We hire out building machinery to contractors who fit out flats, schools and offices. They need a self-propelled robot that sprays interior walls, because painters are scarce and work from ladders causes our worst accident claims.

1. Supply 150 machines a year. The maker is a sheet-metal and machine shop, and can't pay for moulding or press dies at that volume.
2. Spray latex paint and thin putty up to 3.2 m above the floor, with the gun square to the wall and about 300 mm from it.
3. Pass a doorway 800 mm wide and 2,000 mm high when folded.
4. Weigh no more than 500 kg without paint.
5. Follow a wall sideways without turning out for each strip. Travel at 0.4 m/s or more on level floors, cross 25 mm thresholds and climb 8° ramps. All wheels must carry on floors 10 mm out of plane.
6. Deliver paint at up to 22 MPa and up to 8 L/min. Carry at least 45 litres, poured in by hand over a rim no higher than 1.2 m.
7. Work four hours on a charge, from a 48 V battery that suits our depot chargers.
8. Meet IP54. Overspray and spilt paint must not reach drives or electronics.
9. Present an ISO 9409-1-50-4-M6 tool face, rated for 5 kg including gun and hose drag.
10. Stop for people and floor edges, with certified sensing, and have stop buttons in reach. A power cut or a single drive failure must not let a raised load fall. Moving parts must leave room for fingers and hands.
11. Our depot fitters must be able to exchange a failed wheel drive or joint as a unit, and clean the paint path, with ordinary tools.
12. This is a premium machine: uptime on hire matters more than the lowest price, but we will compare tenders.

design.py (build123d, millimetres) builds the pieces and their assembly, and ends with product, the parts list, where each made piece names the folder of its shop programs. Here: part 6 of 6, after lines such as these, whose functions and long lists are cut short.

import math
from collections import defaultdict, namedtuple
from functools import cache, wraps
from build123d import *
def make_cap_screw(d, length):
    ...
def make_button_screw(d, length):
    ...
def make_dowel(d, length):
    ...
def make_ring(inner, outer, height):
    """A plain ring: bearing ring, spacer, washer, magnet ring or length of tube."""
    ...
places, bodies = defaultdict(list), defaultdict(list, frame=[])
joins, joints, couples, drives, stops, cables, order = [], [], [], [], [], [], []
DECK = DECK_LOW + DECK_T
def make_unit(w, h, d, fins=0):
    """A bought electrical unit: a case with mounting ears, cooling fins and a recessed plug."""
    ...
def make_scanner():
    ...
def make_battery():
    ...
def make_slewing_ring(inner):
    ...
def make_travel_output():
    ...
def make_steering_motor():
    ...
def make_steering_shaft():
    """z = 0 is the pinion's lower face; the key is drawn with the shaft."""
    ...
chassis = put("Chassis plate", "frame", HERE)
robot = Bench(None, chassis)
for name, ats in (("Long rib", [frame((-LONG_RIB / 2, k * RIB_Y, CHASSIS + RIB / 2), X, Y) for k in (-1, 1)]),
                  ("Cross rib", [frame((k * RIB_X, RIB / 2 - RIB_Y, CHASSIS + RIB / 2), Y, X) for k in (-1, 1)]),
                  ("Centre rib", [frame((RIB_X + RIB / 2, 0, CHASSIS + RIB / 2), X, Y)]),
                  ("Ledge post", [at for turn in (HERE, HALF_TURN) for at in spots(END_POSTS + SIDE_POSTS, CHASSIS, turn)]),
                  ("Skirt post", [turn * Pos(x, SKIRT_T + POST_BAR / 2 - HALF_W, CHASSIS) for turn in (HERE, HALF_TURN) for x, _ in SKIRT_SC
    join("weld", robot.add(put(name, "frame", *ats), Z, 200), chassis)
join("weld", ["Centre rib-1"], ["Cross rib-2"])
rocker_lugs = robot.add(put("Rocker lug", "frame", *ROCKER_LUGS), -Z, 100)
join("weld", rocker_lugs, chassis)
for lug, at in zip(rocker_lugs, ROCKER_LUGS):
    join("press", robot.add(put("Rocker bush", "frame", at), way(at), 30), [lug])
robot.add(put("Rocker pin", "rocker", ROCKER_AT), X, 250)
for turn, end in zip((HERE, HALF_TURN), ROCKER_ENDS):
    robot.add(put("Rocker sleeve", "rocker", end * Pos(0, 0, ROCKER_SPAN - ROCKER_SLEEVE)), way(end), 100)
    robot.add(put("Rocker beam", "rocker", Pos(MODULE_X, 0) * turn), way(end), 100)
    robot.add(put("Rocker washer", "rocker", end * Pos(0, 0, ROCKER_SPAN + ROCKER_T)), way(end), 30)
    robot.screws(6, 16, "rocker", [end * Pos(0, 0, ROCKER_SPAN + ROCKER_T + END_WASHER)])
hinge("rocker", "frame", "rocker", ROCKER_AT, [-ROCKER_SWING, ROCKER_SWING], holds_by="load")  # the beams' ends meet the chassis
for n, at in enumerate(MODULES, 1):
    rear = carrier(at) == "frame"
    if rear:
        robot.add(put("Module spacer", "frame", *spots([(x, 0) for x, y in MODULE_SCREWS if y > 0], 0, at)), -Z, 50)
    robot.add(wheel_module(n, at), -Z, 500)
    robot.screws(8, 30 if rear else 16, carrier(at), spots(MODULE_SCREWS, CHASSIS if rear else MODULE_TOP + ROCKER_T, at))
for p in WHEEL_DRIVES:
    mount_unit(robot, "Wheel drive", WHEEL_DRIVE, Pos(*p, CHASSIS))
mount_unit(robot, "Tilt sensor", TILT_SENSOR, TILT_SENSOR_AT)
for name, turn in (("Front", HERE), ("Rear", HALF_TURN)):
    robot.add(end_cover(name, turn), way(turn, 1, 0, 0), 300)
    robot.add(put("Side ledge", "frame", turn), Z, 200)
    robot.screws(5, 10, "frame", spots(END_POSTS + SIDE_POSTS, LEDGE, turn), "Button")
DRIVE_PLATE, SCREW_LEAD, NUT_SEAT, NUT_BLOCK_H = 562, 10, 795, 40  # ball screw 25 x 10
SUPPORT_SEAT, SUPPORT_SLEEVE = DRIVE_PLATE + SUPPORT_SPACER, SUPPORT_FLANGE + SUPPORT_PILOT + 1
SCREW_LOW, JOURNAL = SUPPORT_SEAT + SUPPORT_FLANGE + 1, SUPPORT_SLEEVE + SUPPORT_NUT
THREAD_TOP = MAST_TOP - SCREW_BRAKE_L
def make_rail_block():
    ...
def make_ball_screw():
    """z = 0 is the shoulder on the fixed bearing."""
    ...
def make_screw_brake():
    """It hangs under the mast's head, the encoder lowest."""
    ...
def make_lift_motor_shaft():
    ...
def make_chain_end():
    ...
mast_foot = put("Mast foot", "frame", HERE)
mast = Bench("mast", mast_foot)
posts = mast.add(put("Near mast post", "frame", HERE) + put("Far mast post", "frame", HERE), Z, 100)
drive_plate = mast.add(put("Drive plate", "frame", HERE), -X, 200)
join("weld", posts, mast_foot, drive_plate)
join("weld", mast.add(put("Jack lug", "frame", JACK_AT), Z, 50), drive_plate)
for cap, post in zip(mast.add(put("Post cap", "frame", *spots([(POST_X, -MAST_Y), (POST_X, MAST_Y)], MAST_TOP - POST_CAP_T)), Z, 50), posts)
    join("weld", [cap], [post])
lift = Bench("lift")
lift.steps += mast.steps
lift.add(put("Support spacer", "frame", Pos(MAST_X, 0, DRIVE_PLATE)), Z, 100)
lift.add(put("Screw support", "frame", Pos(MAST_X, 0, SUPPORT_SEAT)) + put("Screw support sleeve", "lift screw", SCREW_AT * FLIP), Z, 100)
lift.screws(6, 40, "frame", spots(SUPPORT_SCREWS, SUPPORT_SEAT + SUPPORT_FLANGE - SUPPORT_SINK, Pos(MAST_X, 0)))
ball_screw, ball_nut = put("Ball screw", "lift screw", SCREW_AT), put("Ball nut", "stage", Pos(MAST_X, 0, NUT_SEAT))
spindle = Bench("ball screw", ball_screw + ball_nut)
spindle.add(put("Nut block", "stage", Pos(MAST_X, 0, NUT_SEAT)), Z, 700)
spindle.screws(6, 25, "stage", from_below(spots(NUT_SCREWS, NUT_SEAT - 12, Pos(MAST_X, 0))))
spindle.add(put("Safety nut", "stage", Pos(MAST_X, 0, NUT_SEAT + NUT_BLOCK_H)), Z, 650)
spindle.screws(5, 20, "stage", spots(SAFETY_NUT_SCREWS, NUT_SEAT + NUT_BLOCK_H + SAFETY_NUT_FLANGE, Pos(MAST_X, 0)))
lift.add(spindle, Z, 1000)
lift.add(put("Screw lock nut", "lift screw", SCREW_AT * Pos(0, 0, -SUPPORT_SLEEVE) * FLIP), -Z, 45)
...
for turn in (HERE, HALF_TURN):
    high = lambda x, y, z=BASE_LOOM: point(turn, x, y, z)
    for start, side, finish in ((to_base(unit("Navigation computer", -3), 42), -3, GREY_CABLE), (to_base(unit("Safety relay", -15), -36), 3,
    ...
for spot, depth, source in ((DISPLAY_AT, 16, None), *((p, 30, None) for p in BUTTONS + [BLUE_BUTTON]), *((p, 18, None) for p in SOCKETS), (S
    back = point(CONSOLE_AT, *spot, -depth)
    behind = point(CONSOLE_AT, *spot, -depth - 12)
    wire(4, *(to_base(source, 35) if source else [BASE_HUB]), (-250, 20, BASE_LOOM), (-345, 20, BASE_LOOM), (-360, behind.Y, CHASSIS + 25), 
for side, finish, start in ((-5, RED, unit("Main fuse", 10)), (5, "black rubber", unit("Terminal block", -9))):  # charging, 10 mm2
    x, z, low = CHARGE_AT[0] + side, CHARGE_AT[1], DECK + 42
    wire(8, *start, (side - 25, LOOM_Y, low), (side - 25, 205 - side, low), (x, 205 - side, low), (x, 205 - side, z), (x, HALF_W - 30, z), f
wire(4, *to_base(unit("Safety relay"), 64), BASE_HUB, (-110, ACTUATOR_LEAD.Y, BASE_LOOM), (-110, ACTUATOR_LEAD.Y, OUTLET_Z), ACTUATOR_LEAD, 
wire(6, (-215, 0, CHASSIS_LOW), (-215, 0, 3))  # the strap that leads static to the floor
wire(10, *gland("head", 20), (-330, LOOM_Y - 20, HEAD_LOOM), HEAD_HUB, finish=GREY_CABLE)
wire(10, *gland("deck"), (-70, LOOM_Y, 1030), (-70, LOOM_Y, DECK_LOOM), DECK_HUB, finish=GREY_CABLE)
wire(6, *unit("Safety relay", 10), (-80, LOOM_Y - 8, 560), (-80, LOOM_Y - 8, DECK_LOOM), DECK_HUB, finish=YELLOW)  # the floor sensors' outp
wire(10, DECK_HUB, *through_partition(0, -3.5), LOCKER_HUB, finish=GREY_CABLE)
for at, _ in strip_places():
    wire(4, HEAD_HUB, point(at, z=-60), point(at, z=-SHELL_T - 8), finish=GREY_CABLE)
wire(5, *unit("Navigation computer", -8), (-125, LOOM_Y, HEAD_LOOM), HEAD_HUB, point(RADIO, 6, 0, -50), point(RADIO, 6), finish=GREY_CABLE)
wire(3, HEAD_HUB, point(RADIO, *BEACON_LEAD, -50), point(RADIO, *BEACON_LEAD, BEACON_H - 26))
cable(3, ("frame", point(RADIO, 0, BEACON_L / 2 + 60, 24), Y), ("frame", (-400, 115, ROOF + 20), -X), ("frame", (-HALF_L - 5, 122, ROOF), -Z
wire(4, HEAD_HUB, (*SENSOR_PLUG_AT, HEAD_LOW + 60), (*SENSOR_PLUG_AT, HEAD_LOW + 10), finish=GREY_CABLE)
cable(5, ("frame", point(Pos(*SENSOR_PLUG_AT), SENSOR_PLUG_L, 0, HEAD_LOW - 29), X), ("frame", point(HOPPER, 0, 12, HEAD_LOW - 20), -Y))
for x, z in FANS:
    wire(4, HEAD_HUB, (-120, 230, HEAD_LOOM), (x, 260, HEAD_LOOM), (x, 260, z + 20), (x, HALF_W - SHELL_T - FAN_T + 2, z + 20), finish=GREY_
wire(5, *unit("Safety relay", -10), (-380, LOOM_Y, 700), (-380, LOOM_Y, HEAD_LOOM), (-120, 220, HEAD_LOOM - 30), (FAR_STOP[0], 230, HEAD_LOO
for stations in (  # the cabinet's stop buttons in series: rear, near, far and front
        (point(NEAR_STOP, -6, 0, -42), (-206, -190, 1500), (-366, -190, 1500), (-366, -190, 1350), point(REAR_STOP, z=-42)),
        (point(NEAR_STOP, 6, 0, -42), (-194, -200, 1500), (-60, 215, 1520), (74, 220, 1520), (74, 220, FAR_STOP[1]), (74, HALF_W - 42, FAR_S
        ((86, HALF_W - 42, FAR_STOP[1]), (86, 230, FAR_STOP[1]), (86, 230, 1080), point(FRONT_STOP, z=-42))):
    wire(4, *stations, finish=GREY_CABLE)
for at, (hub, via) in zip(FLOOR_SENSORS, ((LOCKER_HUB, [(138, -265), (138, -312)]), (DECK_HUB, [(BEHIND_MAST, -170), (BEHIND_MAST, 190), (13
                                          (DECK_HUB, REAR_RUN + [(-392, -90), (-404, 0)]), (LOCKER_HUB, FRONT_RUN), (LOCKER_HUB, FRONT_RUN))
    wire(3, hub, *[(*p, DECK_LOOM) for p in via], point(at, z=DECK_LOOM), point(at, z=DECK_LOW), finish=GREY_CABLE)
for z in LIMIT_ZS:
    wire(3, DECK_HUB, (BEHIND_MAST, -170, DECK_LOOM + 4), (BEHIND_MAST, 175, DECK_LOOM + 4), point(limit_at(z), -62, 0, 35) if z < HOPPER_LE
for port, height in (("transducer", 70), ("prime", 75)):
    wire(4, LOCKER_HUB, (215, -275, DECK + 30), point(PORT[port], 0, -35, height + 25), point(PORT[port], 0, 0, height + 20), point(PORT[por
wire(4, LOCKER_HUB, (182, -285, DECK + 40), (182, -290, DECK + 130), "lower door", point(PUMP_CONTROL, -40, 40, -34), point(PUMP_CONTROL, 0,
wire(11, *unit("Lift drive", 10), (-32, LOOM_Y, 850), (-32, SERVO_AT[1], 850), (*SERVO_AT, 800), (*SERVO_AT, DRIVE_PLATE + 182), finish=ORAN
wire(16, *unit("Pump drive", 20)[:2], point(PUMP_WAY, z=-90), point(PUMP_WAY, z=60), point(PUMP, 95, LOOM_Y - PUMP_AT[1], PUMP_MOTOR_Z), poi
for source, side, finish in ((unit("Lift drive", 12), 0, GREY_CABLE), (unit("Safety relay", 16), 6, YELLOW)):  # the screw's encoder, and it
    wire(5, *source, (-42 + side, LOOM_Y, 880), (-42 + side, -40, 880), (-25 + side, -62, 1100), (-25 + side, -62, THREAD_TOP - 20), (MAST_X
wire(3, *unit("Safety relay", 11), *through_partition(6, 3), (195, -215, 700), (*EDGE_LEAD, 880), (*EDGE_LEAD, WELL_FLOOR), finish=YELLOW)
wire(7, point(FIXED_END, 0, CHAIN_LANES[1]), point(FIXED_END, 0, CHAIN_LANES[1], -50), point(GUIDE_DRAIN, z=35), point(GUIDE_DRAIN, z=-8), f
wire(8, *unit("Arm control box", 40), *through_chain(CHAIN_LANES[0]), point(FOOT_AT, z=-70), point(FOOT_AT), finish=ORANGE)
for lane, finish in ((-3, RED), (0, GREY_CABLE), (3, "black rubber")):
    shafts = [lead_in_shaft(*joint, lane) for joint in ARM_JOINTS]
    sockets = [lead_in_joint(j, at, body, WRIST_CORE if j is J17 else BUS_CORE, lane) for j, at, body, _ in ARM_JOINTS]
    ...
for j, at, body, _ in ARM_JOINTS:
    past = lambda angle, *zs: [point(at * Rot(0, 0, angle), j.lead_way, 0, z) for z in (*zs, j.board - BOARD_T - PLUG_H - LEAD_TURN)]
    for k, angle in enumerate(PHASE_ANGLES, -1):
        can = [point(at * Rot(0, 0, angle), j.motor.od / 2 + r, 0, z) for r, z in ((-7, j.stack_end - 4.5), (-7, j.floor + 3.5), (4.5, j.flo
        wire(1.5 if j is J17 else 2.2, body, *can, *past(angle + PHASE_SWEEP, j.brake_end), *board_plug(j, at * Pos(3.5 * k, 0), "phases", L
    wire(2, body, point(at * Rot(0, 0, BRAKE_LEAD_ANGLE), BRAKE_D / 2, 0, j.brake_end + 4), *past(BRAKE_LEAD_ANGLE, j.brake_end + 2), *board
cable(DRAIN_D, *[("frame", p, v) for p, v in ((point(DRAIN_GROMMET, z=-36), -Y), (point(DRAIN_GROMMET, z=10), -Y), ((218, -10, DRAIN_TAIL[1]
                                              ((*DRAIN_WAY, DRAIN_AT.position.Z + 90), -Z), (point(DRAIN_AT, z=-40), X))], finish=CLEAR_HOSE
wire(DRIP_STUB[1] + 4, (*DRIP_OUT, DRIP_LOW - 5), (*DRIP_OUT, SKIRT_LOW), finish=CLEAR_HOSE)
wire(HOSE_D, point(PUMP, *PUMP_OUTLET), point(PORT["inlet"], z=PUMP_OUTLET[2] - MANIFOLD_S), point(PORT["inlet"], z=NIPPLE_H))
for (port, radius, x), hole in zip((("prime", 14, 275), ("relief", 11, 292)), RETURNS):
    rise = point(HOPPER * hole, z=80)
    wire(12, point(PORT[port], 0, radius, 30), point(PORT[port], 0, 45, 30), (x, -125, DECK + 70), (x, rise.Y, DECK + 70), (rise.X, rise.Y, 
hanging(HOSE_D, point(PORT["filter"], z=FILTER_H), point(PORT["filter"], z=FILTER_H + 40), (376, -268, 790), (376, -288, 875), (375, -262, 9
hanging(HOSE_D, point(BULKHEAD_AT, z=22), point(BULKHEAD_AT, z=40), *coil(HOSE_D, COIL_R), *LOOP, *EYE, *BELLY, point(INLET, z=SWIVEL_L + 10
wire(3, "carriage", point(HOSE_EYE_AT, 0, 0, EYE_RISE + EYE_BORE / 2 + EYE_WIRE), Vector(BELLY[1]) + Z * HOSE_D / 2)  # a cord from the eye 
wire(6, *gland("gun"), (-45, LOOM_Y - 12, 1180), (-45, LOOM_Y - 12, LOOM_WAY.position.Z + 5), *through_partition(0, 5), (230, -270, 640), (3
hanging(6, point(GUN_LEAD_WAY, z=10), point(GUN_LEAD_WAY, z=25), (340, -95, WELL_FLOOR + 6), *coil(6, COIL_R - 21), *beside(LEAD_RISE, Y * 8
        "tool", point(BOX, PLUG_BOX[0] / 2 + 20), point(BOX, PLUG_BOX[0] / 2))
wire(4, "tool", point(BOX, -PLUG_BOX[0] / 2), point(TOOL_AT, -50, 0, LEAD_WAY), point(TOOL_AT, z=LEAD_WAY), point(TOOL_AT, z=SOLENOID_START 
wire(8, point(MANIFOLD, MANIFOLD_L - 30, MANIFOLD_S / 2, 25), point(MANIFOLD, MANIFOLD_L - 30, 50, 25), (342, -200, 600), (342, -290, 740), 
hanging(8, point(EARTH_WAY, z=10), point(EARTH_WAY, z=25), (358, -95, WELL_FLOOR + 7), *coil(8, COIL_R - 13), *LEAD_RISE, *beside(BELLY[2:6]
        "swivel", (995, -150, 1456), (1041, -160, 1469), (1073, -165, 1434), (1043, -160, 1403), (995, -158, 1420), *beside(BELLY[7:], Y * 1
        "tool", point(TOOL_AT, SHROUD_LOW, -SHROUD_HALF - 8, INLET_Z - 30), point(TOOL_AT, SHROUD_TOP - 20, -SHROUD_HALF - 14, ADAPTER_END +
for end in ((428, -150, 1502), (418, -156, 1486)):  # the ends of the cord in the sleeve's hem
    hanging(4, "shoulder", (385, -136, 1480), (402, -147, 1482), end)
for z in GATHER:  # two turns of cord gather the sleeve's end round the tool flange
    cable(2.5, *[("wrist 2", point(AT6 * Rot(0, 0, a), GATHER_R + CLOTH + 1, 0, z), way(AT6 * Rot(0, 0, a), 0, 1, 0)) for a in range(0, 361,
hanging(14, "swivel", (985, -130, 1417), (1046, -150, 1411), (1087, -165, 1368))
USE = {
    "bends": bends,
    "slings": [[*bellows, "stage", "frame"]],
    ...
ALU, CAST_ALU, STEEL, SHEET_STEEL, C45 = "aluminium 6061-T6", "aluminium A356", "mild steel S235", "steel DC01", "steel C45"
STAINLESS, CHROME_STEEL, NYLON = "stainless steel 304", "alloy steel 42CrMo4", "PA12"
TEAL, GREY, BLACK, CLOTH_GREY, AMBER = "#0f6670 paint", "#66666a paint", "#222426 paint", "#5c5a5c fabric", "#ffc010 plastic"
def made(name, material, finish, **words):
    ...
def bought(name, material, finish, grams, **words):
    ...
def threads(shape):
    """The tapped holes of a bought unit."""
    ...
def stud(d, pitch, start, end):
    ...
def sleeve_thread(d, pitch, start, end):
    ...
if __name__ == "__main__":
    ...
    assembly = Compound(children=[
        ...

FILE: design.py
        *[at * make_fitting(14, PORT_STUD, 16, NIPPLE_H, 6) for at in places["Hose nipple"]],  # Hose nipple
        *[at * make_fitting(14, PORT_STUD, 42, FILTER_H, 6) for at in places["Paint filter"]],  # Paint filter
        *[at * make_fitting(14, PORT_STUD, 24, 70) for at in places["Pressure transducer"]],  # Pressure transducer
        *[at * make_fitting(14, PORT_STUD, 28, 75) for at in places["Prime valve"]],  # Prime valve
        *[at * make_fitting(14, PORT_STUD, 22, 65) for at in places["Relief valve"]],  # Relief valve
        *[at * make_fitting(16, CASE_WALL, 18, 18, 10.5) for at in places["Cable gland"]],  # Cable gland
        *[at * make_fitting(10, PLUG_STUD, 10, 8) for at in places["Gallery plug"]],  # Gallery plug
        *[at * make_panel() for at in places["Electrical panel"]],  # Electrical panel
        *[at * make_ring(6.4, 16, STAY_L) for at in places["Panel stay"]],  # Panel stay
        *[at * make_unit(*UNITS["Arm control box"][0]) for at in places["Arm control box"]],  # Arm control box
        *[at * make_unit(*UNITS["Navigation computer"][0]) for at in places["Navigation computer"]],  # Navigation computer
        *[at * make_unit(*UNITS["Lift drive"][0]) for at in places["Lift drive"]],  # Lift drive
        *[at * make_unit(*UNITS["Pump drive"][0]) for at in places["Pump drive"]],  # Pump drive
        *[at * make_unit(*UNITS["Converter 24 V"][0]) for at in places["Converter 24 V"]],  # Converter 24 V
        *[at * make_unit(*UNITS["Converter 12 V"][0]) for at in places["Converter 12 V"]],  # Converter 12 V
        *[at * make_unit(*UNITS["Safety relay"][0]) for at in places["Safety relay"]],  # Safety relay
        *[at * make_unit(*UNITS["Terminal block"][0]) for at in places["Terminal block"]],  # Terminal block
        *[at * make_unit(*UNITS["Main fuse"][0]) for at in places["Main fuse"]],  # Main fuse
        *[at * make_unit(*CONTACTOR) for at in places["Contactor"]],  # Contactor
        *[at * make_unit(*UNITS["Precharge unit"][0]) for at in places["Precharge unit"]],  # Precharge unit
        *[at * make_controller_case() for at in places["Controller case"]],  # Controller case
        *[at * make_controller_lid() for at in places["Controller lid"]],  # Controller lid
        *[at * make_controller_board() for at in places["Controller board"]],  # Controller board
        *[at * make_gun_adapter() for at in places["Gun adapter"]],  # Gun adapter
        *[at * make_shroud_back() for at in places["Shroud back"]],  # Shroud back
        *[at * make_shroud_side() for at in places["Shroud side"]],  # Shroud side
        *[at * make_plug_box() for at in places["Plug box"]],  # Plug box
        *[at * make_gun_body() for at in places["Gun body"]],  # Gun body
        *[at * make_valve_solenoid() for at in places["Valve solenoid"]],  # Valve solenoid
        *[at * make_valve_needle() for at in places["Valve needle"]],  # Valve needle
        *[at * make_valve_seal() for at in places["Valve seal"]],  # Valve seal
        *[at * make_dowel(6, DOWEL_L) for at in places["Tool dowel"]],  # Tool dowel
        *[at * make_valve_seat() for at in places["Valve seat"]],  # Valve seat
        *[at * make_tip_guard() for at in places["Tip guard"]],  # Tip guard
        *[at * make_swivel_stem() for at in places["Inlet swivel stem"]],  # Inlet swivel stem
        *[at * make_swivel_body() for at in places["Inlet swivel body"]],  # Inlet swivel body

        *[at * make_button_screw(4, 8) for at in places["Button screw M4x8"]],  # Button screw M4x8
        *[at * make_button_screw(4, 10) for at in places["Button screw M4x10"]],  # Button screw M4x10
        *[at * make_button_screw(5, 10) for at in places["Button screw M5x10"]],  # Button screw M5x10
        *[at * make_button_screw(5, 20) for at in places["Button screw M5x20"]],  # Button screw M5x20
        *[at * make_button_screw(6, 12) for at in places["Button screw M6x12"]],  # Button screw M6x12
        *[at * make_button_screw(8, 16) for at in places["Button screw M8x16"]],  # Button screw M8x16
        *[at * make_cap_screw(3, 5) for at in places["Cap screw M3x5"]],  # Cap screw M3x5
        *[at * make_cap_screw(3, 8) for at in places["Cap screw M3x8"]],  # Cap screw M3x8
        *[at * make_cap_screw(3, 10) for at in places["Cap screw M3x10"]],  # Cap screw M3x10
        *[at * make_cap_screw(3, 14) for at in places["Cap screw M3x14"]],  # Cap screw M3x14
        *[at * make_cap_screw(3, 16) for at in places["Cap screw M3x16"]],  # Cap screw M3x16
        *[at * make_cap_screw(3, 20) for at in places["Cap screw M3x20"]],  # Cap screw M3x20
        *[at * make_cap_screw(3, 25) for at in places["Cap screw M3x25"]],  # Cap screw M3x25
        *[at * make_cap_screw(3, 35) for at in places["Cap screw M3x35"]],  # Cap screw M3x35
        *[at * make_cap_screw(4, 6) for at in places["Cap screw M4x6"]],  # Cap screw M4x6
        *[at * make_cap_screw(4, 8) for at in places["Cap screw M4x8"]],  # Cap screw M4x8
        *[at * make_cap_screw(4, 10) for at in places["Cap screw M4x10"]],  # Cap screw M4x10
        *[at * make_cap_screw(4, 12) for at in places["Cap screw M4x12"]],  # Cap screw M4x12
        *[at * make_cap_screw(4, 20) for at in places["Cap screw M4x20"]],  # Cap screw M4x20
        *[at * make_cap_screw(4, 25) for at in places["Cap screw M4x25"]],  # Cap screw M4x25
        *[at * make_cap_screw(5, 10) for at in places["Cap screw M5x10"]],  # Cap screw M5x10
        *[at * make_cap_screw(5, 12) for at in places["Cap screw M5x12"]],  # Cap screw M5x12
        *[at * make_cap_screw(5, 14) for at in places["Cap screw M5x14"]],  # Cap screw M5x14
        *[at * make_cap_screw(5, 20) for at in places["Cap screw M5x20"]],  # Cap screw M5x20
        *[at * make_cap_screw(5, 25) for at in places["Cap screw M5x25"]],  # Cap screw M5x25
        *[at * make_cap_screw(5, 90) for at in places["Cap screw M5x90"]],  # Cap screw M5x90
        *[at * make_cap_screw(6, 10) for at in places["Cap screw M6x10"]],  # Cap screw M6x10
        *[at * make_cap_screw(6, 16) for at in places["Cap screw M6x16"]],  # Cap screw M6x16
        *[at * make_cap_screw(6, 20) for at in places["Cap screw M6x20"]],  # Cap screw M6x20
        *[at * make_cap_screw(6, 25) for at in places["Cap screw M6x25"]],  # Cap screw M6x25
        *[at * make_cap_screw(6, 30) for at in places["Cap screw M6x30"]],  # Cap screw M6x30
        *[at * make_cap_screw(6, 35) for at in places["Cap screw M6x35"]],  # Cap screw M6x35
        *[at * make_cap_screw(6, 40) for at in places["Cap screw M6x40"]],  # Cap screw M6x40
        *[at * make_cap_screw(6, 50) for at in places["Cap screw M6x50"]],  # Cap screw M6x50
        *[at * make_cap_screw(6, 60) for at in places["Cap screw M6x60"]],  # Cap screw M6x60
        *[at * make_cap_screw(8, 14) for at in places["Cap screw M8x14"]],  # Cap screw M8x14
        *[at * make_cap_screw(8, 16) for at in places["Cap screw M8x16"]],  # Cap screw M8x16
        *[at * make_cap_screw(8, 20) for at in places["Cap screw M8x20"]],  # Cap screw M8x20
        *[at * make_cap_screw(8, 30) for at in places["Cap screw M8x30"]],  # Cap screw M8x30
        *[at * make_cap_screw(8, 35) for at in places["Cap screw M8x35"]],  # Cap screw M8x35
        *[at * make_cap_screw(10, 25) for at in places["Cap screw M10x25"]],  # Cap screw M10x25
        *[at * make_cap_screw(10, 30) for at in places["Cap screw M10x30"]],  # Cap screw M10x30
        *[at * make_cap_screw(10, 35) for at in places["Cap screw M10x35"]],  # Cap screw M10x35
    ])
    product = {
        "name": "Wall spraying construction robot",
        "yearly": 150,
        "pieces": {
            "Joint housing 32": made("Joint housing 32", CAST_ALU, GREY),
            "Reducer 32 housing": bought("high-torque strain wave reducer, hollow unit 32, 100 to 1, 178 N m, bore 36", "alloy steel", "grey steel", 3060),
            "Reducer 32 output": bought("high-torque strain wave reducer, hollow unit 32, 100 to 1, 178 N m, bore 36", "bearing steel", "bright steel", 900, threads=threads(make_reducer_output(J32))),
            "Reducer 32 input": bought("high-torque strain wave reducer, hollow unit 32, 100 to 1, 178 N m, bore 36", "alloy steel", "bright steel", 400, threads=threads(make_reducer_input(J32))),
            "Stator 32": bought("frameless servo motor 100 x 15, 48 V, 2.4 N m, 11 A", "copper", "copper", 509),
            "Rotor 32": bought("frameless servo motor 100 x 15, 48 V, 2.4 N m, 11 A", "steel", "bright steel", 177),
            "Motor can 32": made("Motor can 32", ALU, "aluminium"),
            "Rotor shaft 32": made("Rotor shaft 32", CHROME_STEEL, "bright steel"),
            "Output hub 32": made("Output hub 32", ALU, "aluminium"),
            "Cable tube 32": made("Cable tube 32", STAINLESS, "stainless steel"),
            "Seal ring 32": made("Seal ring 32", ALU, "aluminium"),
            "Joint cap 32": made("Joint cap 32", NYLON, "dark grey plastic"),
            "Joint housing 25": made("Joint housing 25", CAST_ALU, GREY),
            "Reducer 25 housing": bought("high-torque strain wave reducer, hollow unit 25, 100 to 1, 87 N m, bore 29", "alloy steel", "grey steel", 1428),
            "Reducer 25 output": bought("high-torque strain wave reducer, hollow unit 25, 100 to 1, 87 N m, bore 29", "bearing steel", "bright steel", 420, threads=threads(make_reducer_output(J25))),
            "Reducer 25 input": bought("high-torque strain wave reducer, hollow unit 25, 100 to 1, 87 N m, bore 29", "alloy steel", "bright steel", 200, threads=threads(make_reducer_input(J25))),
            "Stator 25": bought("frameless servo motor 85 x 13, 48 V, 1.4 N m, 10 A", "copper", "copper", 290),
            "Rotor 25": bought("frameless servo motor 85 x 13, 48 V, 1.4 N m, 10 A", "steel", "bright steel", 110),
            "Motor can 25": made("Motor can 25", ALU, "aluminium"),
            "Rotor shaft 25": made("Rotor shaft 25", CHROME_STEEL, "bright steel"),
            "Output hub 25": made("Output hub 25", ALU, "aluminium"),
            "Cable tube 25": made("Cable tube 25", STAINLESS, "stainless steel"),
            "Seal ring 25": made("Seal ring 25", ALU, "aluminium"),
            "Joint cap 25": made("Joint cap 25", NYLON, "dark grey plastic"),
            "Joint housing 17": made("Joint housing 17", CAST_ALU, GREY),
            "Reducer 17 housing": bought("high-torque strain wave reducer, hollow unit 17, 100 to 1, 31 N m, bore 19", "alloy steel", "grey steel", 680),
            "Reducer 17 output": bought("high-torque strain wave reducer, hollow unit 17, 100 to 1, 31 N m, bore 19", "bearing steel", "bright steel", 200, threads=threads(make_reducer_output(J17))),
            "Reducer 17 input": bought("high-torque strain wave reducer, hollow unit 17, 100 to 1, 31 N m, bore 19", "alloy steel", "bright steel", 100, threads=threads(make_reducer_input(J17))),
            "Stator 17": bought("frameless servo motor 60 x 10, 48 V, 0.5 N m, 5 A", "copper", "copper", 125),
            "Rotor 17": bought("frameless servo motor 60 x 10, 48 V, 0.5 N m, 5 A", "steel", "bright steel", 50),
            "Motor can 17": made("Motor can 17", ALU, "aluminium"),
            "Rotor shaft 17": made("Rotor shaft 17", CHROME_STEEL, "bright steel"),
            "Output hub 17": made("Output hub 17", ALU, "aluminium"),
            "Cable tube 17": made("Cable tube 17", STAINLESS, "stainless steel"),
            "Seal ring 17": made("Seal ring 17", ALU, "aluminium"),
            "Joint cap 17": made("Joint cap 17", NYLON, "dark grey plastic"),
            "Arm brake": bought("hollow-shaft spring-applied brake 2.5 N m, 24 V 11 W, bore 17", "steel", "blackened steel", 330),
            "Arm brake disc": bought("hollow-shaft spring-applied brake 2.5 N m, 24 V 11 W, bore 17", "steel", "grey steel", 55),
            "Wrist brake": bought("hollow-shaft spring-applied brake 0.6 N m, 24 V 6 W, bore 17", "steel", "blackened steel", 170),
            "Wrist brake disc": bought("hollow-shaft spring-applied brake 0.6 N m, 24 V 6 W, bore 17", "steel", "grey steel", 28),
            "Tail bearing inner ring": {"bought": "BEARING 6803"},
            "Tail bearing outer ring": {"bought": "BEARING 6803"},
            "Guide bearing inner ring": bought("thin-section ball bearing R1212ZZ, 12.7 x 19.05 x 4", "bearing steel", "ground steel", 1.4),
            "Guide bearing outer ring": bought("thin-section ball bearing R1212ZZ, 12.7 x 19.05 x 4", "bearing steel", "ground steel", 1.9),
            "Motor encoder ring": bought("magnetic encoder ring 17 x 29, absolute nonius tracks of 32 and 31 pole pairs, pole width 1.28", "steel", "blackened steel", 5),
            "Output encoder ring": bought("magnetic encoder ring 17 x 29, absolute nonius tracks of 32 and 31 pole pairs, pole width 1.28", "steel", "blackened steel", 5),
            "Encoder hub": made("Encoder hub", ALU, "aluminium"),
            "Set screw M3x4": bought("set screw with flat point M3 x 4", "steel", "blackened steel", 0.2, threads=stud(3, 0.5, 0, 4)),
            "Board spacer": bought("spacer sleeve 3.2 x 6 x 7", "aluminium", "aluminium", 0.4),
            "Joint board": made("Joint board", "FR4", "green plastic"),
            "Lip seal 108": bought("wiper lip seal NBR 108 x 116 x 3.5", "rubber NBR", "black rubber", 4),
            "Lip seal 74": bought("wiper lip seal NBR 74 x 82 x 3.5", "rubber NBR", "black rubber", 3),
            "Elbow": made("Elbow", CAST_ALU, GREY),
            "Elbow cap": made("Elbow cap", NYLON, "dark grey plastic"),
            "Arm foot": made("Arm foot", ALU, "aluminium"),
            "Tool flange": made("Tool flange", ALU, "aluminium"),
            "Spring pin 6x12": bought("slotted spring pin, heavy, 6 x 12", "steel", "blackened steel", 1.7),
            "Spring pin 5x12": bought("slotted spring pin, heavy, 5 x 12", "steel", "blackened steel", 1.2),
            "Spring pin 5x6": bought("slotted spring pin, heavy, 5 x 6", "steel", "blackened steel", 0.6),
            "Upper arm tube": made("Upper arm tube", ALU, "aluminium"),
            "Upper arm tube end": made("Upper arm tube end", ALU, "aluminium"),
            "Forearm tube": made("Forearm tube", ALU, "aluminium"),
            "Forearm tube end": made("Forearm tube end", ALU, "aluminium"),
            "Base sleeve tie": bought("cable tie 4.8 x 530", "PA6", "#4a484a plastic", 3.6, flexible=True),
            "Base sleeve left": made("Base sleeve left", "fabric", CLOTH_GREY),
            "Base sleeve right": made("Base sleeve right", "fabric", CLOTH_GREY),
            "Base sleeve zip": bought("splash-proof open-ended coil zip, 410 long", "fabric", "#48464a fabric", 6),
            "Upper arm sleeve tie": bought("cable tie 4.8 x 360", "PA6", "#4a484a plastic", 2.4, flexible=True),
            "Upper arm sleeve left": made("Upper arm sleeve left", "fabric", CLOTH_GREY),
            "Upper arm sleeve right": made("Upper arm sleeve right", "fabric", CLOTH_GREY),
            "Upper arm sleeve zip": bought("splash-proof open-ended coil zip, 1040 long", "fabric", "#48464a fabric", 15),
            "Forearm sleeve left": made("Forearm sleeve left", "fabric", CLOTH_GREY),
            "Forearm sleeve right": made("Forearm sleeve right", "fabric", CLOTH_GREY),
            "Forearm sleeve zip": bought("splash-proof open-ended coil zip, 620 long", "fabric", "#48464a fabric", 9),
            "Wrist sleeve tie": bought("cable tie 4.8 x 360", "PA6", "#4a484a plastic", 2.2, flexible=True),
            "Wrist sleeve left": made("Wrist sleeve left", "fabric", CLOTH_GREY),
            "Wrist sleeve right": made("Wrist sleeve right", "fabric", CLOTH_GREY),
            "Wrist sleeve zip": bought("splash-proof open-ended coil zip, 270 long", "fabric", "#48464a fabric", 4),
            "Hand sleeve tie": bought("cable tie 4.8 x 360", "PA6", "#4a484a plastic", 2.2, flexible=True),
            "Hand sleeve left": made("Hand sleeve left", "fabric", CLOTH_GREY),
            "Hand sleeve right": made("Hand sleeve right", "fabric", CLOTH_GREY),
            "Hand sleeve zip": bought("splash-proof open-ended coil zip, 350 long", "fabric", "#48464a fabric", 5),
            "Chassis plate": made("Chassis plate", STEEL, BLACK),
            "Long rib": made("Long rib", STEEL, BLACK),
            "Cross rib": made("Cross rib", STEEL, BLACK),
            "Centre rib": made("Centre rib", STEEL, BLACK),
            "Rocker lug": made("Rocker lug", STEEL, BLACK),
            "Rocker bush": bought("oiled sintered bronze flanged bush 16 x 22 x 19", "bronze", "bronze", 28),
            "Rocker pin": made("Rocker pin", CHROME_STEEL, "blackened steel"),
            "Rocker sleeve": bought("spacer sleeve 16.2 x 22 x 34", "steel", "zinc steel", 46),
            "Rocker beam": made("Rocker beam", STEEL, BLACK),
            "Rocker washer": bought("shaft end washer 6.4 x 25 x 2.5", "steel", "zinc steel", 9),
            "Module spacer": made("Module spacer", ALU, "aluminium"),
            "Ledge post": made("Ledge post", STEEL, BLACK),
            "Skirt post": made("Skirt post", STEEL, BLACK),
            "Deck post": made("Deck post", ALU, "aluminium"),
            "Front skirt": made("Front skirt", SHEET_STEEL, TEAL),
            "Front ledge": made("Front ledge", SHEET_STEEL, TEAL),
            "Rear skirt": made("Rear skirt", SHEET_STEEL, TEAL),
            "Rear ledge": made("Rear ledge", SHEET_STEEL, TEAL),
            "End neck": made("End neck", SHEET_STEEL, TEAL),
            "Side ledge": made("Side ledge", SHEET_STEEL, TEAL),
            "Side skirt": made("Side skirt", SHEET_STEEL, TEAL),
            "Isolator skirt": made("Isolator skirt", SHEET_STEEL, TEAL),
            "Console panel": made("Console panel", SHEET_STEEL, TEAL),
            "Console cheek": made("Console cheek", SHEET_STEEL, TEAL),
            "Console bar": made("Console bar", STEEL, TEAL),
            "Display": bought("colour display module 4.3 inch, 12 V 2 W", "PC", "#8f9fe0 plastic", 110),
            "Stop button": bought("mushroom stop switch 22 mm, latching, 2 NC, 24 V", "PA6", "#7a1c1c plastic", 60, threads=stud(22, 1, 0, -10)),
            "Main switch": bought("rotary on-off switch 22 mm, 2 NO, 48 V", "PA6", "#4a2020 plastic", 60, threads=stud(22, 1, 0, -10)),
            "Green button": bought("lit push switch 16 mm, green, 24 V", "PA6", "#30e0a0 plastic", 14, threads=stud(16, 1, 0, -10)),
            "Blue button": bought("lit push switch 16 mm, blue, 24 V", "PA6", "#5070ff plastic", 14, threads=stud(16, 1, 0, -10)),

            "Service socket": bought("M12 panel socket with cap", "PA6", "nickel", 14, threads=stud(12, 1, 0, -10)),
            "Charging socket": bought("two-pole charging socket 22 mm with cap, 60 V 40 A, IP67", "PA6", "black plastic", 45, threads=stud(22, 1, 0, -10)),
            "Drain coupling": bought("self-sealing bulkhead drain coupling, bore 19, with cap", "stainless steel", "stainless steel", 150, threads=stud(32, 1.5, 0, -10)),
            "Panel nut M12": bought("lock nut M12 x 1 of a panel device", "brass", "nickel", 3, threads=sleeve_thread(12, 1, 0, 3)),
            "Panel nut M16": bought("lock nut M16 x 1 of a panel device", "brass", "nickel", 4, threads=sleeve_thread(16, 1, 0, 3)),
            "Panel nut M22": bought("lock nut M22 x 1 of a panel device", "brass", "nickel", 5, threads=sleeve_thread(22, 1, 0, 3)),
            "Panel nut M32": bought("lock nut M32 x 1.5 of a panel device", "brass", "nickel", 14, threads=sleeve_thread(32, 1.5, 0, 4)),
            "Ultrasonic sensor": bought("twin ultrasonic range sensor, IP67, 12 V 0.1 W", "ABS", "#d8d8d4 plastic", 20),
            "Corner lamp": bought("flexible amber LED marker lamp, 24 V 1 W", "PC", AMBER, 12),
            "Laser scanner": bought("2D laser scanner 270 degrees with Ethernet, two field outputs and a fault and dirt output, 12 V 3 W", "PC", "black plastic", 130, threads=threads(make_scanner())),
            "Battery tray": made("Battery tray", STEEL, BLACK),
            "Nut bar": made("Nut bar", STEEL, TEAL),
            "Weld nut": bought("hexagon weld nut DIN929 M5", "steel", "bright steel", 2, threads=sleeve_thread(5, 0.8, -0.7, 3.3)),
            "Battery": bought("LiFePO4 battery 48 V 173 Ah with management, protection, thermistors, 200 A fuse, lockable isolator in a sealed cup and finger-safe socket", "steel", "dark grey paint", 75000, threads=threads(make_battery())),
            "Battery plug": bought("keyed finger-safe battery plug, angled, two poles, 80 V 175 A", "PA6", "#e07018 plastic", 220),
            "Tilt sensor": bought("two-axis tilt sensor, 30 degrees each way, CAN, 24 V 1 W", "PBT", "black plastic", 50),
            "Wheel drive": bought("two-axis servo drive 48 V, 2 x 15 A, 30 A peak, CAN, safe torque off", "aluminium", "black anodised aluminium", 450),
            "Module plate": made("Module plate", STEEL, "zinc steel"),
            "Fork crown": made("Fork crown", STEEL, BLACK),
            "Fork cheek": made("Fork cheek", STEEL, BLACK),
            "Steering gear": made("Steering gear", C45, "blackened steel"),
            "Steering pinion": made("Steering pinion", CHROME_STEEL, "blackened steel"),
            "Pinion washer": bought("shaft end washer 5.3 x 20 x 2", "steel", "zinc steel", 5),
            "Slewing bearing outer ring": bought("sealed crossed roller bearing RU85, 55 x 120 x 15, inner ring tapped M5, static 29.5 kN", "bearing steel", "ground steel", 631),
            "Slewing bearing inner ring": bought("sealed crossed roller bearing RU85, 55 x 120 x 15, inner ring tapped M5, static 29.5 kN", "bearing steel", "ground steel", 369, threads=threads(make_slewing_ring(True))),
            "Travel motor": bought("servo gear motor 48 V 400 W with planetary reducer 40 to 1, brake and encoder, IP65", "steel", "black paint", 3750),
            "Travel motor output": bought("servo gear motor 48 V 400 W with planetary reducer 40 to 1, brake and encoder, IP65", "steel", "bright steel", 750, threads=threads(make_travel_output())),
            "Wheel hub": made("Wheel hub", ALU, "aluminium"),
            "Tyre": bought("polyurethane tyre on a steel band 200 x 50 x 160", "polyurethane", "#3a3a3a plastic", 1100),
            "Steering motor": bought("servo gear motor 48 V 200 W with planetary reducer 20 to 1 and absolute encoder, IP65", "steel", "black paint", 2000, threads=threads(make_steering_motor())),
            "Steering motor shaft": bought("servo gear motor 48 V 200 W with planetary reducer 20 to 1 and absolute encoder, IP65", "steel", "bright steel", 150, threads=threads(make_steering_shaft())),
            "Rail": bought("profile rail 25, 770 long, with hole caps and two carriages with scrapers and double seals, 26.5 kN each", "bearing steel", "ground steel", 2475),
            "Rail block": bought("profile rail 25, 770 long, with hole caps and two carriages with scrapers and double seals, 26.5 kN each", "bearing steel", "ground steel", 510, threads=threads(make_rail_block())),
            "Rail buffer": bought("end buffer 22 x 36 x 20, hard polyurethane with steel sleeve", "polyurethane", "#c8a030 plastic", 25),
            "Mast foot": made("Mast foot", STEEL, BLACK),
            "Near mast post": made("Near mast post", STEEL, BLACK),
            "Far mast post": made("Far mast post", STEEL, BLACK),
            "Post cap": made("Post cap", STEEL, BLACK),
            "Drive plate": made("Drive plate", STEEL, BLACK),
            "Mast head": made("Mast head", STEEL, "zinc steel"),
            "Head cover": made("Head cover", STAINLESS, "stainless steel"),
            "Ball screw": bought("rolled ball screw 25 x 10 with flanged nut and machined ends, 887 long", "bearing steel", "bright steel", 3033, threads=stud(25, SCREW_LEAD, 0, THREAD_TOP - SCREW_LOW) + stud(20, 1, -JOURNAL, -SUPPORT_SLEEVE) + threads(make_ball_screw())),
            "Ball nut": bought("rolled ball screw 25 x 10 with flanged nut and machined ends, 887 long", "bearing steel", "grey steel", 572, threads=sleeve_thread(25, SCREW_LEAD, -12, 73)),
            "Safety nut": bought("flanged bronze safety nut for the ball screw 25 x 10, with 0.4 play in its thread", "bronze", "bronze", 570),
            "Screw support": bought("fixed screw support FK20 with two angular contact bearings", "steel", "blackened steel", 1000),
            "Screw support sleeve": bought("fixed screw support FK20 with two angular contact bearings", "bearing steel", "ground steel", 120),
            "Screw lock nut": bought("bearing lock nut M20 x 1", "steel", "blackened steel", 45, threads=sleeve_thread(20, 1, 0, 12)),
            "Support spacer": made("Support spacer", ALU, "aluminium"),
            "Jack lug": made("Jack lug", STEEL, BLACK),
            "Screw brake": bought("spring-applied safety brake 8 N m, 24 V 25 W, with hollow-shaft encoder, bore 20", "steel", "blackened steel", 1500, threads=threads(make_screw_brake())),
            "Screw brake hub": bought("spring-applied safety brake 8 N m, 24 V 25 W, with hollow-shaft encoder, bore 20", "steel", "grey steel", 250),
            "Top bearing inner ring": {"bought": "BEARING 6004"},
            "Top bearing outer ring": {"bought": "BEARING 6004"},
            "Lift motor": bought("servo motor 48 V 750 W, 2.4 N m, with brake and multi-turn encoder, IP65", "steel", "black paint", 3600),
            "Lift motor shaft": bought("servo motor 48 V 750 W, 2.4 N m, with brake and multi-turn encoder, IP65", "steel", "bright steel", 240, threads=threads(make_lift_motor_shaft())),
            "Screw pulley": bought("timing pulley HTD 5M, 48 teeth, bore 15, keyway", "aluminium", "aluminium", 220),
            "Motor pulley": bought("timing pulley HTD 5M, 24 teeth, bore 19, keyway", "steel", "bright steel", 190),
            "Pulley washer": bought("shaft end washer 6.4 x 25 x 2.5", "steel", "zinc steel", 9),
            "Wide washer": bought("washer ISO7093 6.4 x 18 x 1.6", "steel", "zinc steel", 3),
            "Lock nut M6": {"bought": "ISO7040 M6"},
            "Lift belt": bought("timing belt HTD 5M, 15 wide, 425 long", "rubber", "black rubber", 22),
            "Nut block": made("Nut block", ALU, "aluminium"),
            "Stage plate": made("Stage plate", ALU, "aluminium"),
            "Stage bellows": bought("flat way bellows 300 x 20, 50 to 600 long, with self-adhesive ends", "fabric", "black fabric", 160),
            "Sheave axle": made("Sheave axle", C45, "bright steel"),
            "Sheave": bought("double leaf chain sheave 80 with sealed bearings, bore 20", "steel", "blackened steel", 1400),
            "Sheave sleeve": bought("double leaf chain sheave 80 with sealed bearings, bore 20", "bearing steel", "ground steel", 170),
            "Chain anchor": bought("leaf chain anchor bolt M8", "steel", "blackened steel", 30, threads=stud(8, 1.25, 0, -11)),
            "Limit switch": bought("inductive proximity sensor, flat, range 5 mm, 24 V", "PBT", "#d8a020 plastic", 25),
            "Carriage plate": made("Carriage plate", STEEL, TEAL),
            "Anchor block": made("Anchor block", STEEL, TEAL),
            "Bracket side": made("Bracket side", STEEL, TEAL),
            "Bracket front": made("Bracket front", STEEL, TEAL),
            "Hose eye": bought("pad eye, polished ring 28 x 5, for two screws M5", "stainless steel", "stainless steel", 33),
            "Lead grommet": bought("rubber grommet 12 x 1.5, bore 6.5", "rubber", "black rubber", 1),
            "Tube grommet": bought("rubber grommet 12 x 3, bore 7", "rubber", "black rubber", 1.3),
            "Bus grommet": bought("rubber grommet 12 x 3, bore 8.5", "rubber", "black rubber", 1.1),
            "Arm seat": made("Arm seat", STEEL, TEAL),
            "Chain guide": made("Chain guide", STEEL, TEAL),
            "Guide floor": made("Guide floor", STEEL, TEAL),
            "Chain holder": made("Chain holder", STEEL, TEAL),
            "Cable chain": bought("cable chain 45 x 92, radius 100, 28 links, with end brackets, thread inserts and strain relief", "PA6-GF30", "#26282c plastic", 1830),
            "Chain fixed end": bought("cable chain 45 x 92, radius 100, 28 links, with end brackets, thread inserts and strain relief", "PA6-GF30", "#26282c plastic", 110, threads=threads(make_chain_end())),
            "Chain moving end": bought("cable chain 45 x 92, radius 100, 28 links, with end brackets, thread inserts and strain relief", "PA6-GF30", "#26282c plastic", 110, threads=threads(make_chain_end())),
            "Deck": made("Deck", ALU, "aluminium"),
            "Cable kerb": made("Cable kerb", "rubber EPDM", "black rubber"),
            "Eye bolt": bought("eye bolt DIN580 M10, 230 kg, steel C15E, zinc-plated", "steel", "zinc steel", 93, threads=stud(10, 1.5, 0, -17)),
            "Floor sensor": bought("time-of-flight floor sensor with a fan of 100 degrees and an output that is on while it sees the floor, 24 V 0.3 W", "ABS", "black plastic", 25),
            "Tower shell": made("Tower shell", SHEET_STEEL, TEAL),
            "Roof": made("Roof", SHEET_STEEL, TEAL),
            "Recess wall": made("Recess wall", SHEET_STEEL, TEAL),
            "Hopper ledge": made("Hopper ledge", SHEET_STEEL, TEAL),
            "Head floor": made("Head floor", SHEET_STEEL, TEAL),
            "Upright": made("Upright", STEEL, TEAL),
            "Cabinet lug": made("Cabinet lug", STEEL, TEAL),
            "Locker shell": made("Locker shell", SHEET_STEEL, TEAL),
            "Near locker top": made("Near locker top", SHEET_STEEL, TEAL),
            "Far locker top": made("Far locker top", SHEET_STEEL, TEAL),
            "Well": made("Well", SHEET_STEEL, TEAL),
            "Well side": made("Well side", SHEET_STEEL, TEAL),
            "Hood wall": made("Hood wall", SHEET_STEEL, TEAL),
            "Hood floor": made("Hood floor", SHEET_STEEL, TEAL),
            "Hood gasket": made("Hood gasket", "foam", "black foam"),
            "Slot cheek": made("Slot cheek", SHEET_STEEL, TEAL),
            "Chain cheek": made("Chain cheek", SHEET_STEEL, TEAL),
            "Lift pit": made("Lift pit", SHEET_STEEL, TEAL),
            "Pit floor": made("Pit floor", STEEL, TEAL),
            "Pit sill": made("Pit sill", SHEET_STEEL, TEAL),
            "Partition": made("Partition", SHEET_STEEL, TEAL),
            "Partition grommet": bought("rubber grommet 25 x 1.5, bore 18", "rubber", "black rubber", 2.7),
            "Brush seal": bought("self-adhesive brush strip with centre fin, 10 x 26, 486 long", "PA6", "black plastic", 40),
            "Stage wiper": bought("self-adhesive way wiper NBR 13 x 13, 352 long", "rubber NBR", "black rubber", 32),
            "Shell seam seal": bought("self-adhesive T-section seal EPDM 7 x 3, 726 long", "rubber EPDM", "black rubber", 11),
            "Well seam seal": bought("self-adhesive T-section seal EPDM 7 x 3, 218 long", "rubber EPDM", "black rubber", 3.3),
            "Safety edge": bought("self-adhesive safety switching edge 22 x 25, 344 long, with 8.2 kilohm end resistor", "rubber EPDM", "black rubber", 110),
            "Bulkhead union": bought("high-pressure bulkhead union 3/8 inch, 25 MPa", "stainless steel", "stainless steel", 95, threads=stud(22, 1, 0, -10)),
            "Earth grommet": bought("rubber grommet 12 x 1.5, bore 8.5", "rubber", "black rubber", 1),
            "Blanking plug": bought("flat rubber blanking plug 12, shank 1.5 long", "rubber", "black rubber", 0.8),
            "Hopper seal": made("Hopper seal", "rubber EPDM", "black rubber"),
            "Main door": made("Main door", SHEET_STEEL, TEAL),
            "Main door frame": made("Main door frame", SHEET_STEEL, TEAL),
            "Main door gasket": made("Main door gasket", "foam", "black foam"),
            "Upper door": made("Upper door", SHEET_STEEL, TEAL),
            "Upper door frame": made("Upper door frame", SHEET_STEEL, TEAL),
            "Upper door gasket": made("Upper door gasket", "foam", "black foam"),
            "Lower door": made("Lower door", SHEET_STEEL, TEAL),
            "Lower door frame": made("Lower door frame", SHEET_STEEL, TEAL),
            "Lower door gasket": made("Lower door gasket", "foam", "black foam"),
            "Rear door": made("Rear door", SHEET_STEEL, TEAL),
            "Rear door frame": made("Rear door frame", SHEET_STEEL, TEAL),
            "Rear door gasket": made("Rear door gasket", "foam", "black foam"),
            "Pivot bush": made("Pivot bush", "brass C360", "brass"),
            "Weld standoff": bought("tapped weld boss M4, 12 x 6", "steel", "bright steel", 4.7, threads=sleeve_thread(4, 0.7, 0, STANDOFF_H)),
            "Pivot pin": bought("flag pin 6 x 35", "stainless steel", "stainless steel", 11),
            "Latch": bought("flush lever cabinet latch 110 x 26, quarter turn, with detent", "zinc", "chrome", 150, threads=threads(make_latch())),
            "Latch spindle": bought("flush lever cabinet latch 110 x 26, quarter turn, with detent", "zinc", "zinc steel", 18, threads=threads(make_latch_spindle())),
            "Latch cam": bought("cam with lead-in for a quarter-turn latch, 29 long, square 6", "steel", "zinc steel", 16),
            "Pump control": bought("pump pressure control panel with knob and display, 24 V 1 W", "ABS", "#55585a plastic", 90, threads=threads(make_pump_control())),
            "Side light": bought("amber LED light bar 310, 24 V 4 W", "PC", AMBER, 90),
            "Rear light": bought("amber LED light bar 262, 24 V 3 W", "PC", AMBER, 75),
            "Fan": bought("filter fan 120 x 120 x 38, 24 V 7 W", "PBT", "black plastic", 260, threads=threads(make_fan())),
            "Radio": bought("Wi-Fi radio 2.4 and 5 GHz, 12 V 5 W", "ABS", "black plastic", 380, threads=threads(make_radio())),
            "Beacon": bought("red LED warning bar, 24 V 2 W", "PC", "#d83830 plastic", 30),
            "Level sensor": bought("laser level sensor, 2 m, 24 V, 4 to 20 mA", "PBT", "black plastic", 70, threads=threads(make_level_sensor())),
            "Sensor plug": bought("angled bulkhead connector M12 with its cable plug", "PBT", "black plastic", 45, threads=stud(12, 1, 0, -10)),
            "Hopper shell": made("Hopper shell", STAINLESS, "stainless steel"),
            "Hopper foot": made("Hopper foot", STAINLESS, "stainless steel"),
            "Hopper cone": made("Hopper cone", STAINLESS, "stainless steel"),
            "Hopper lid": made("Hopper lid", STAINLESS, TEAL),
            "Hopper outlet": made("Hopper outlet", STAINLESS, "stainless steel"),
            "Outlet flange": made("Outlet flange", STAINLESS, "stainless steel"),
            "Shut-off valve": bought("motorised ball valve DN40, shuts without power, square flange with O-ring and 2 inch hose tail, IP67, 24 V 5 W", "stainless steel", "stainless steel", 1900),
            "Suction hose": bought("suction hose 51 x 63, 160 long", "rubber EPDM", "black rubber", 220),
            "Suction clip": bought("worm-drive hose clip DIN3017 50 to 70, band 12", "stainless steel", "stainless steel", 32),
            "Inlet elbow": bought("inlet elbow of the pump, with swivel nut, seal, 2 inch hose tail and drain tail", "stainless steel", "stainless steel", 1150, threads=sleeve_thread(INLET_D, 2, DECK + INLET_LOW, DECK + INLET_LOW + INLET_NUT)),
            "Drip tray": made("Drip tray", STAINLESS, "stainless steel"),
            "Drip tray end": made("Drip tray end", STAINLESS, "stainless steel"),
            "Drip stub": made("Drip stub", STAINLESS, "stainless steel"),
            "Drain grommet": bought("rubber grommet 32 x 1.5, bore 25", "rubber", "black rubber", 3.5),
            "Valve pad": bought("self-adhesive rubber pad 40 x 40 x 6", "rubber", "black rubber", 12),
            "Return stub": made("Return stub", STAINLESS, "stainless steel"),
            "Strainer": made("Strainer", STAINLESS, "stainless steel"),
            "Strainer handle": made("Strainer handle", STAINLESS, "stainless steel"),
            "Pump": bought("airless piston pump 22 MPa, 40 mL a cycle, 8 L/min, with brushless gear motor 48 V 2.2 kW", "steel", "#30508c paint", 38000, threads=stud(INLET_D, 2, INLET_LOW, INLET_LOW + INLET_NUT)),
            "Pump rod": bought("airless piston pump 22 MPa, 40 mL a cycle, 8 L/min, with brushless gear motor 48 V 2.2 kW", "stainless steel", "chrome", 700),
            "Pump mount": bought("anti-vibration mount 40 x 20, stud and tapped hole M8", "steel", "black rubber", 75, threads=threads(make_pump_mount()) + stud(8, 1.25, 0, -14)),
            "Manifold": made("Manifold", STAINLESS, "stainless steel"),
            "Hose nipple": bought("high-pressure hose nipple M14 x 1.5 taper to 3/8 inch", "stainless steel", "stainless steel", 50, threads=stud(14, 1.5, 0, -PORT_STUD)),
            "Paint filter": bought("in-line high-pressure paint filter with hose union, 30 or 60 mesh, 25 MPa", "stainless steel", "stainless steel", 1100, threads=stud(14, 1.5, 0, -PORT_STUD)),
            "Pressure transducer": bought("pressure transducer 25 MPa, 24 V", "stainless steel", "stainless steel", 120, threads=stud(14, 1.5, 0, -PORT_STUD)),
            "Prime valve": bought("solenoid prime and dump valve, normally open, 25 MPa, 24 V", "stainless steel", "stainless steel", 300, threads=stud(14, 1.5, 0, -PORT_STUD)),
            "Relief valve": bought("relief valve, set to 24 MPa", "stainless steel", "stainless steel", 160, threads=stud(14, 1.5, 0, -PORT_STUD)),
            "Cable gland": bought("cable gland M16 x 1.5", "PA6", "grey plastic", 6, threads=stud(16, 1.5, 0, -CASE_WALL)),
            "Gallery plug": bought("high-pressure plug M10 x 1 taper", "stainless steel", "stainless steel", 15, threads=stud(10, 1, 0, -PLUG_STUD)),
            "Electrical panel": made("Electrical panel", "aluminium 5052-H32", "aluminium"),
            "Panel stay": bought("spacer sleeve 6.4 x 16 x 50", "aluminium", "aluminium", 22),
            "Arm control box": bought("arm control box 48 V DC, 40 A, with brake chopper and safety inputs", "aluminium", "light grey paint", 4500),
            "Navigation computer": bought("fanless industrial PC, 12 V 25 W, four Ethernet ports and RS-485", "aluminium", "black anodised aluminium", 1200),
            "Lift drive": bought("servo drive 48 V, 20 A, 60 A peak, CAN, two encoder inputs, two brake outputs, safe torque off", "aluminium", "black anodised aluminium", 900),
            "Pump drive": bought("brushless motor drive 48 V, 60 A, CAN, enable input", "aluminium", "black anodised aluminium", 2400),
            "Converter 24 V": bought("DC converter 48 V to 24 V, 15 A, with on-off input", "aluminium", "aluminium", 650),
            "Converter 12 V": bought("DC converter 48 V to 12 V, 5 A, with on-off input", "aluminium", "aluminium", 280),
            "Safety relay": bought("configurable two-channel safety relay 24 V, 20 inputs, one for a switching edge, 8 safe outputs with timers, 4 safety contacts", "PA6", "#e0c020 plastic", 480),
            "Terminal block": bought("fused distribution block 48 V, 12 ways", "PA6", "grey plastic", 450),
            "Main fuse": bought("fuse block 80 V: main fuse 150 A, charging fuse 35 A, control fuse 15 A", "PA6", "black plastic", 150),
            "Contactor": bought("DC contactor 48 V 200 A, coil 24 V, with mirror contact", "PA6", "black plastic", 430),

            "Precharge unit": bought("precharge unit 48 V: relay 30 A with 24 V coil, in series with a pulse resistor of 2.2 ohm", "PA6", "black plastic", 180),
            "Controller case": made("Controller case", ALU, "aluminium"),
            "Controller lid": made("Controller lid", "aluminium 5052-H32", "aluminium"),
            "Controller board": made("Controller board", "FR4", "green plastic"),
            "Gun adapter": made("Gun adapter", ALU, "dark grey anodised aluminium"),
            "Shroud back": made("Shroud back", STAINLESS, "#85827c paint"),
            "Shroud side": made("Shroud side", STAINLESS, "#85827c paint"),
            "Plug box": bought("sealed junction box with an M12 socket", "PA6", "black plastic", 45, threads=threads(make_plug_box())),
            "Gun body": made("Gun body", STAINLESS, "stainless steel"),
            "Valve solenoid": bought("solenoid needle valve 50 x 70, 150 N at 1.2 mm, closing spring 105 N, packed stem 2.2 with carbide ball, FKM O-ring, 25 MPa, 24 V 15 W", "stainless steel", "stainless steel", 850),
            "Valve needle": bought("solenoid needle valve 50 x 70, 150 N at 1.2 mm, closing spring 105 N, packed stem 2.2 with carbide ball, FKM O-ring, 25 MPa, 24 V 15 W", "stainless steel", "bright steel", 92),
            "Valve seal": bought("solenoid needle valve 50 x 70, 150 N at 1.2 mm, closing spring 105 N, packed stem 2.2 with carbide ball, FKM O-ring, 25 MPa, 24 V 15 W", "rubber", "black rubber", 0.1),
            "Tool dowel": {"bought": "ISO2338 6x12"},
            "Valve seat": bought("airless diffuser with carbide seat 2.2 and captive sealing washer, M12 to 7/8-14", "stainless steel", "stainless steel", 60, threads=stud(12, 1.75, 0, -SEAT_STUD) + stud(22.2, 1.814, 5, 17)),
            "Tip guard": bought("airless tip guard 7/8-14 with reversible carbide tip 1.1 mm", "PA6", "#e0c020 plastic", 60, threads=sleeve_thread(22.2, 1.814, 7, 17)),
            "Inlet swivel stem": bought("high-pressure hose swivel M14 x 1.5 taper, 25 MPa", "stainless steel", "stainless steel", 50, threads=stud(14, 1.5, 0, -PORT_STUD)),
            "Inlet swivel body": bought("high-pressure hose swivel M14 x 1.5 taper, 25 MPa", "stainless steel", "stainless steel", 85),
            "Button screw M4x8": {"bought": "ISO7380 M4x8", "finish": "zinc steel"},
            "Button screw M4x10": {"bought": "ISO7380 M4x10", "finish": "zinc steel"},
            "Button screw M5x10": {"bought": "ISO7380 M5x10", "finish": "zinc steel"},
            "Button screw M5x20": {"bought": "ISO7380 M5x20"},
            "Button screw M6x12": {"bought": "ISO7380 M6x12"},
            "Button screw M8x16": {"bought": "ISO7380 M8x16"},
            "Cap screw M3x5": {"bought": "ISO4762 M3x5"},
            "Cap screw M3x8": {"bought": "ISO4762 M3x8"},
            "Cap screw M3x10": {"bought": "ISO4762 M3x10"},
            "Cap screw M3x14": {"bought": "ISO4762 M3x14"},
            "Cap screw M3x16": {"bought": "ISO4762 M3x16"},
            "Cap screw M3x20": {"bought": "ISO4762 M3x20"},
            "Cap screw M3x25": {"bought": "ISO4762 M3x25"},
            "Cap screw M3x35": {"bought": "ISO4762 M3x35"},
            "Cap screw M4x6": {"bought": "ISO4762 M4x6"},
            "Cap screw M4x8": {"bought": "ISO4762 M4x8"},
            "Cap screw M4x10": {"bought": "ISO4762 M4x10"},
            "Cap screw M4x12": {"bought": "ISO4762 M4x12"},
            "Cap screw M4x20": {"bought": "ISO4762 M4x20"},
            "Cap screw M4x25": {"bought": "ISO4762 M4x25"},
            "Cap screw M5x10": {"bought": "ISO4762 M5x10"},
            "Cap screw M5x12": {"bought": "ISO4762 M5x12"},
            "Cap screw M5x14": {"bought": "ISO4762 M5x14"},
            "Cap screw M5x20": {"bought": "ISO4762 M5x20"},
            "Cap screw M5x25": {"bought": "ISO4762 M5x25"},
            "Cap screw M5x90": {"bought": "ISO4762 M5x90"},
            "Cap screw M6x10": {"bought": "ISO4762 M6x10"},
            "Cap screw M6x16": {"bought": "ISO4762 M6x16"},
            "Cap screw M6x20": {"bought": "ISO4762 M6x20"},
            "Cap screw M6x25": {"bought": "ISO4762 M6x25"},
            "Cap screw M6x30": {"bought": "ISO4762 M6x30"},
            "Cap screw M6x35": {"bought": "ISO4762 M6x35"},
            "Cap screw M6x40": {"bought": "ISO4762 M6x40"},
            "Cap screw M6x50": {"bought": "ISO4762 M6x50"},
            "Cap screw M6x60": {"bought": "ISO4762 M6x60"},
            "Cap screw M8x14": {"bought": "ISO4762 M8x14"},
            "Cap screw M8x16": {"bought": "ISO4762 M8x16"},
            "Cap screw M8x20": {"bought": "ISO4762 M8x20"},
            "Cap screw M8x30": {"bought": "ISO4762 M8x30"},
            "Cap screw M8x35": {"bought": "ISO4762 M8x35"},
            "Cap screw M10x25": {"bought": "ISO4762 M10x25"},
            "Cap screw M10x30": {"bought": "ISO4762 M10x30"},
            "Cap screw M10x35": {"bought": "ISO4762 M10x35"},
        },
        "bodies": dict(bodies), "joins": joins, "joints": joints, "couples": couples, "drives": drives, "stops": stops, "cables": cables, "order": order,
        **USE,
    }
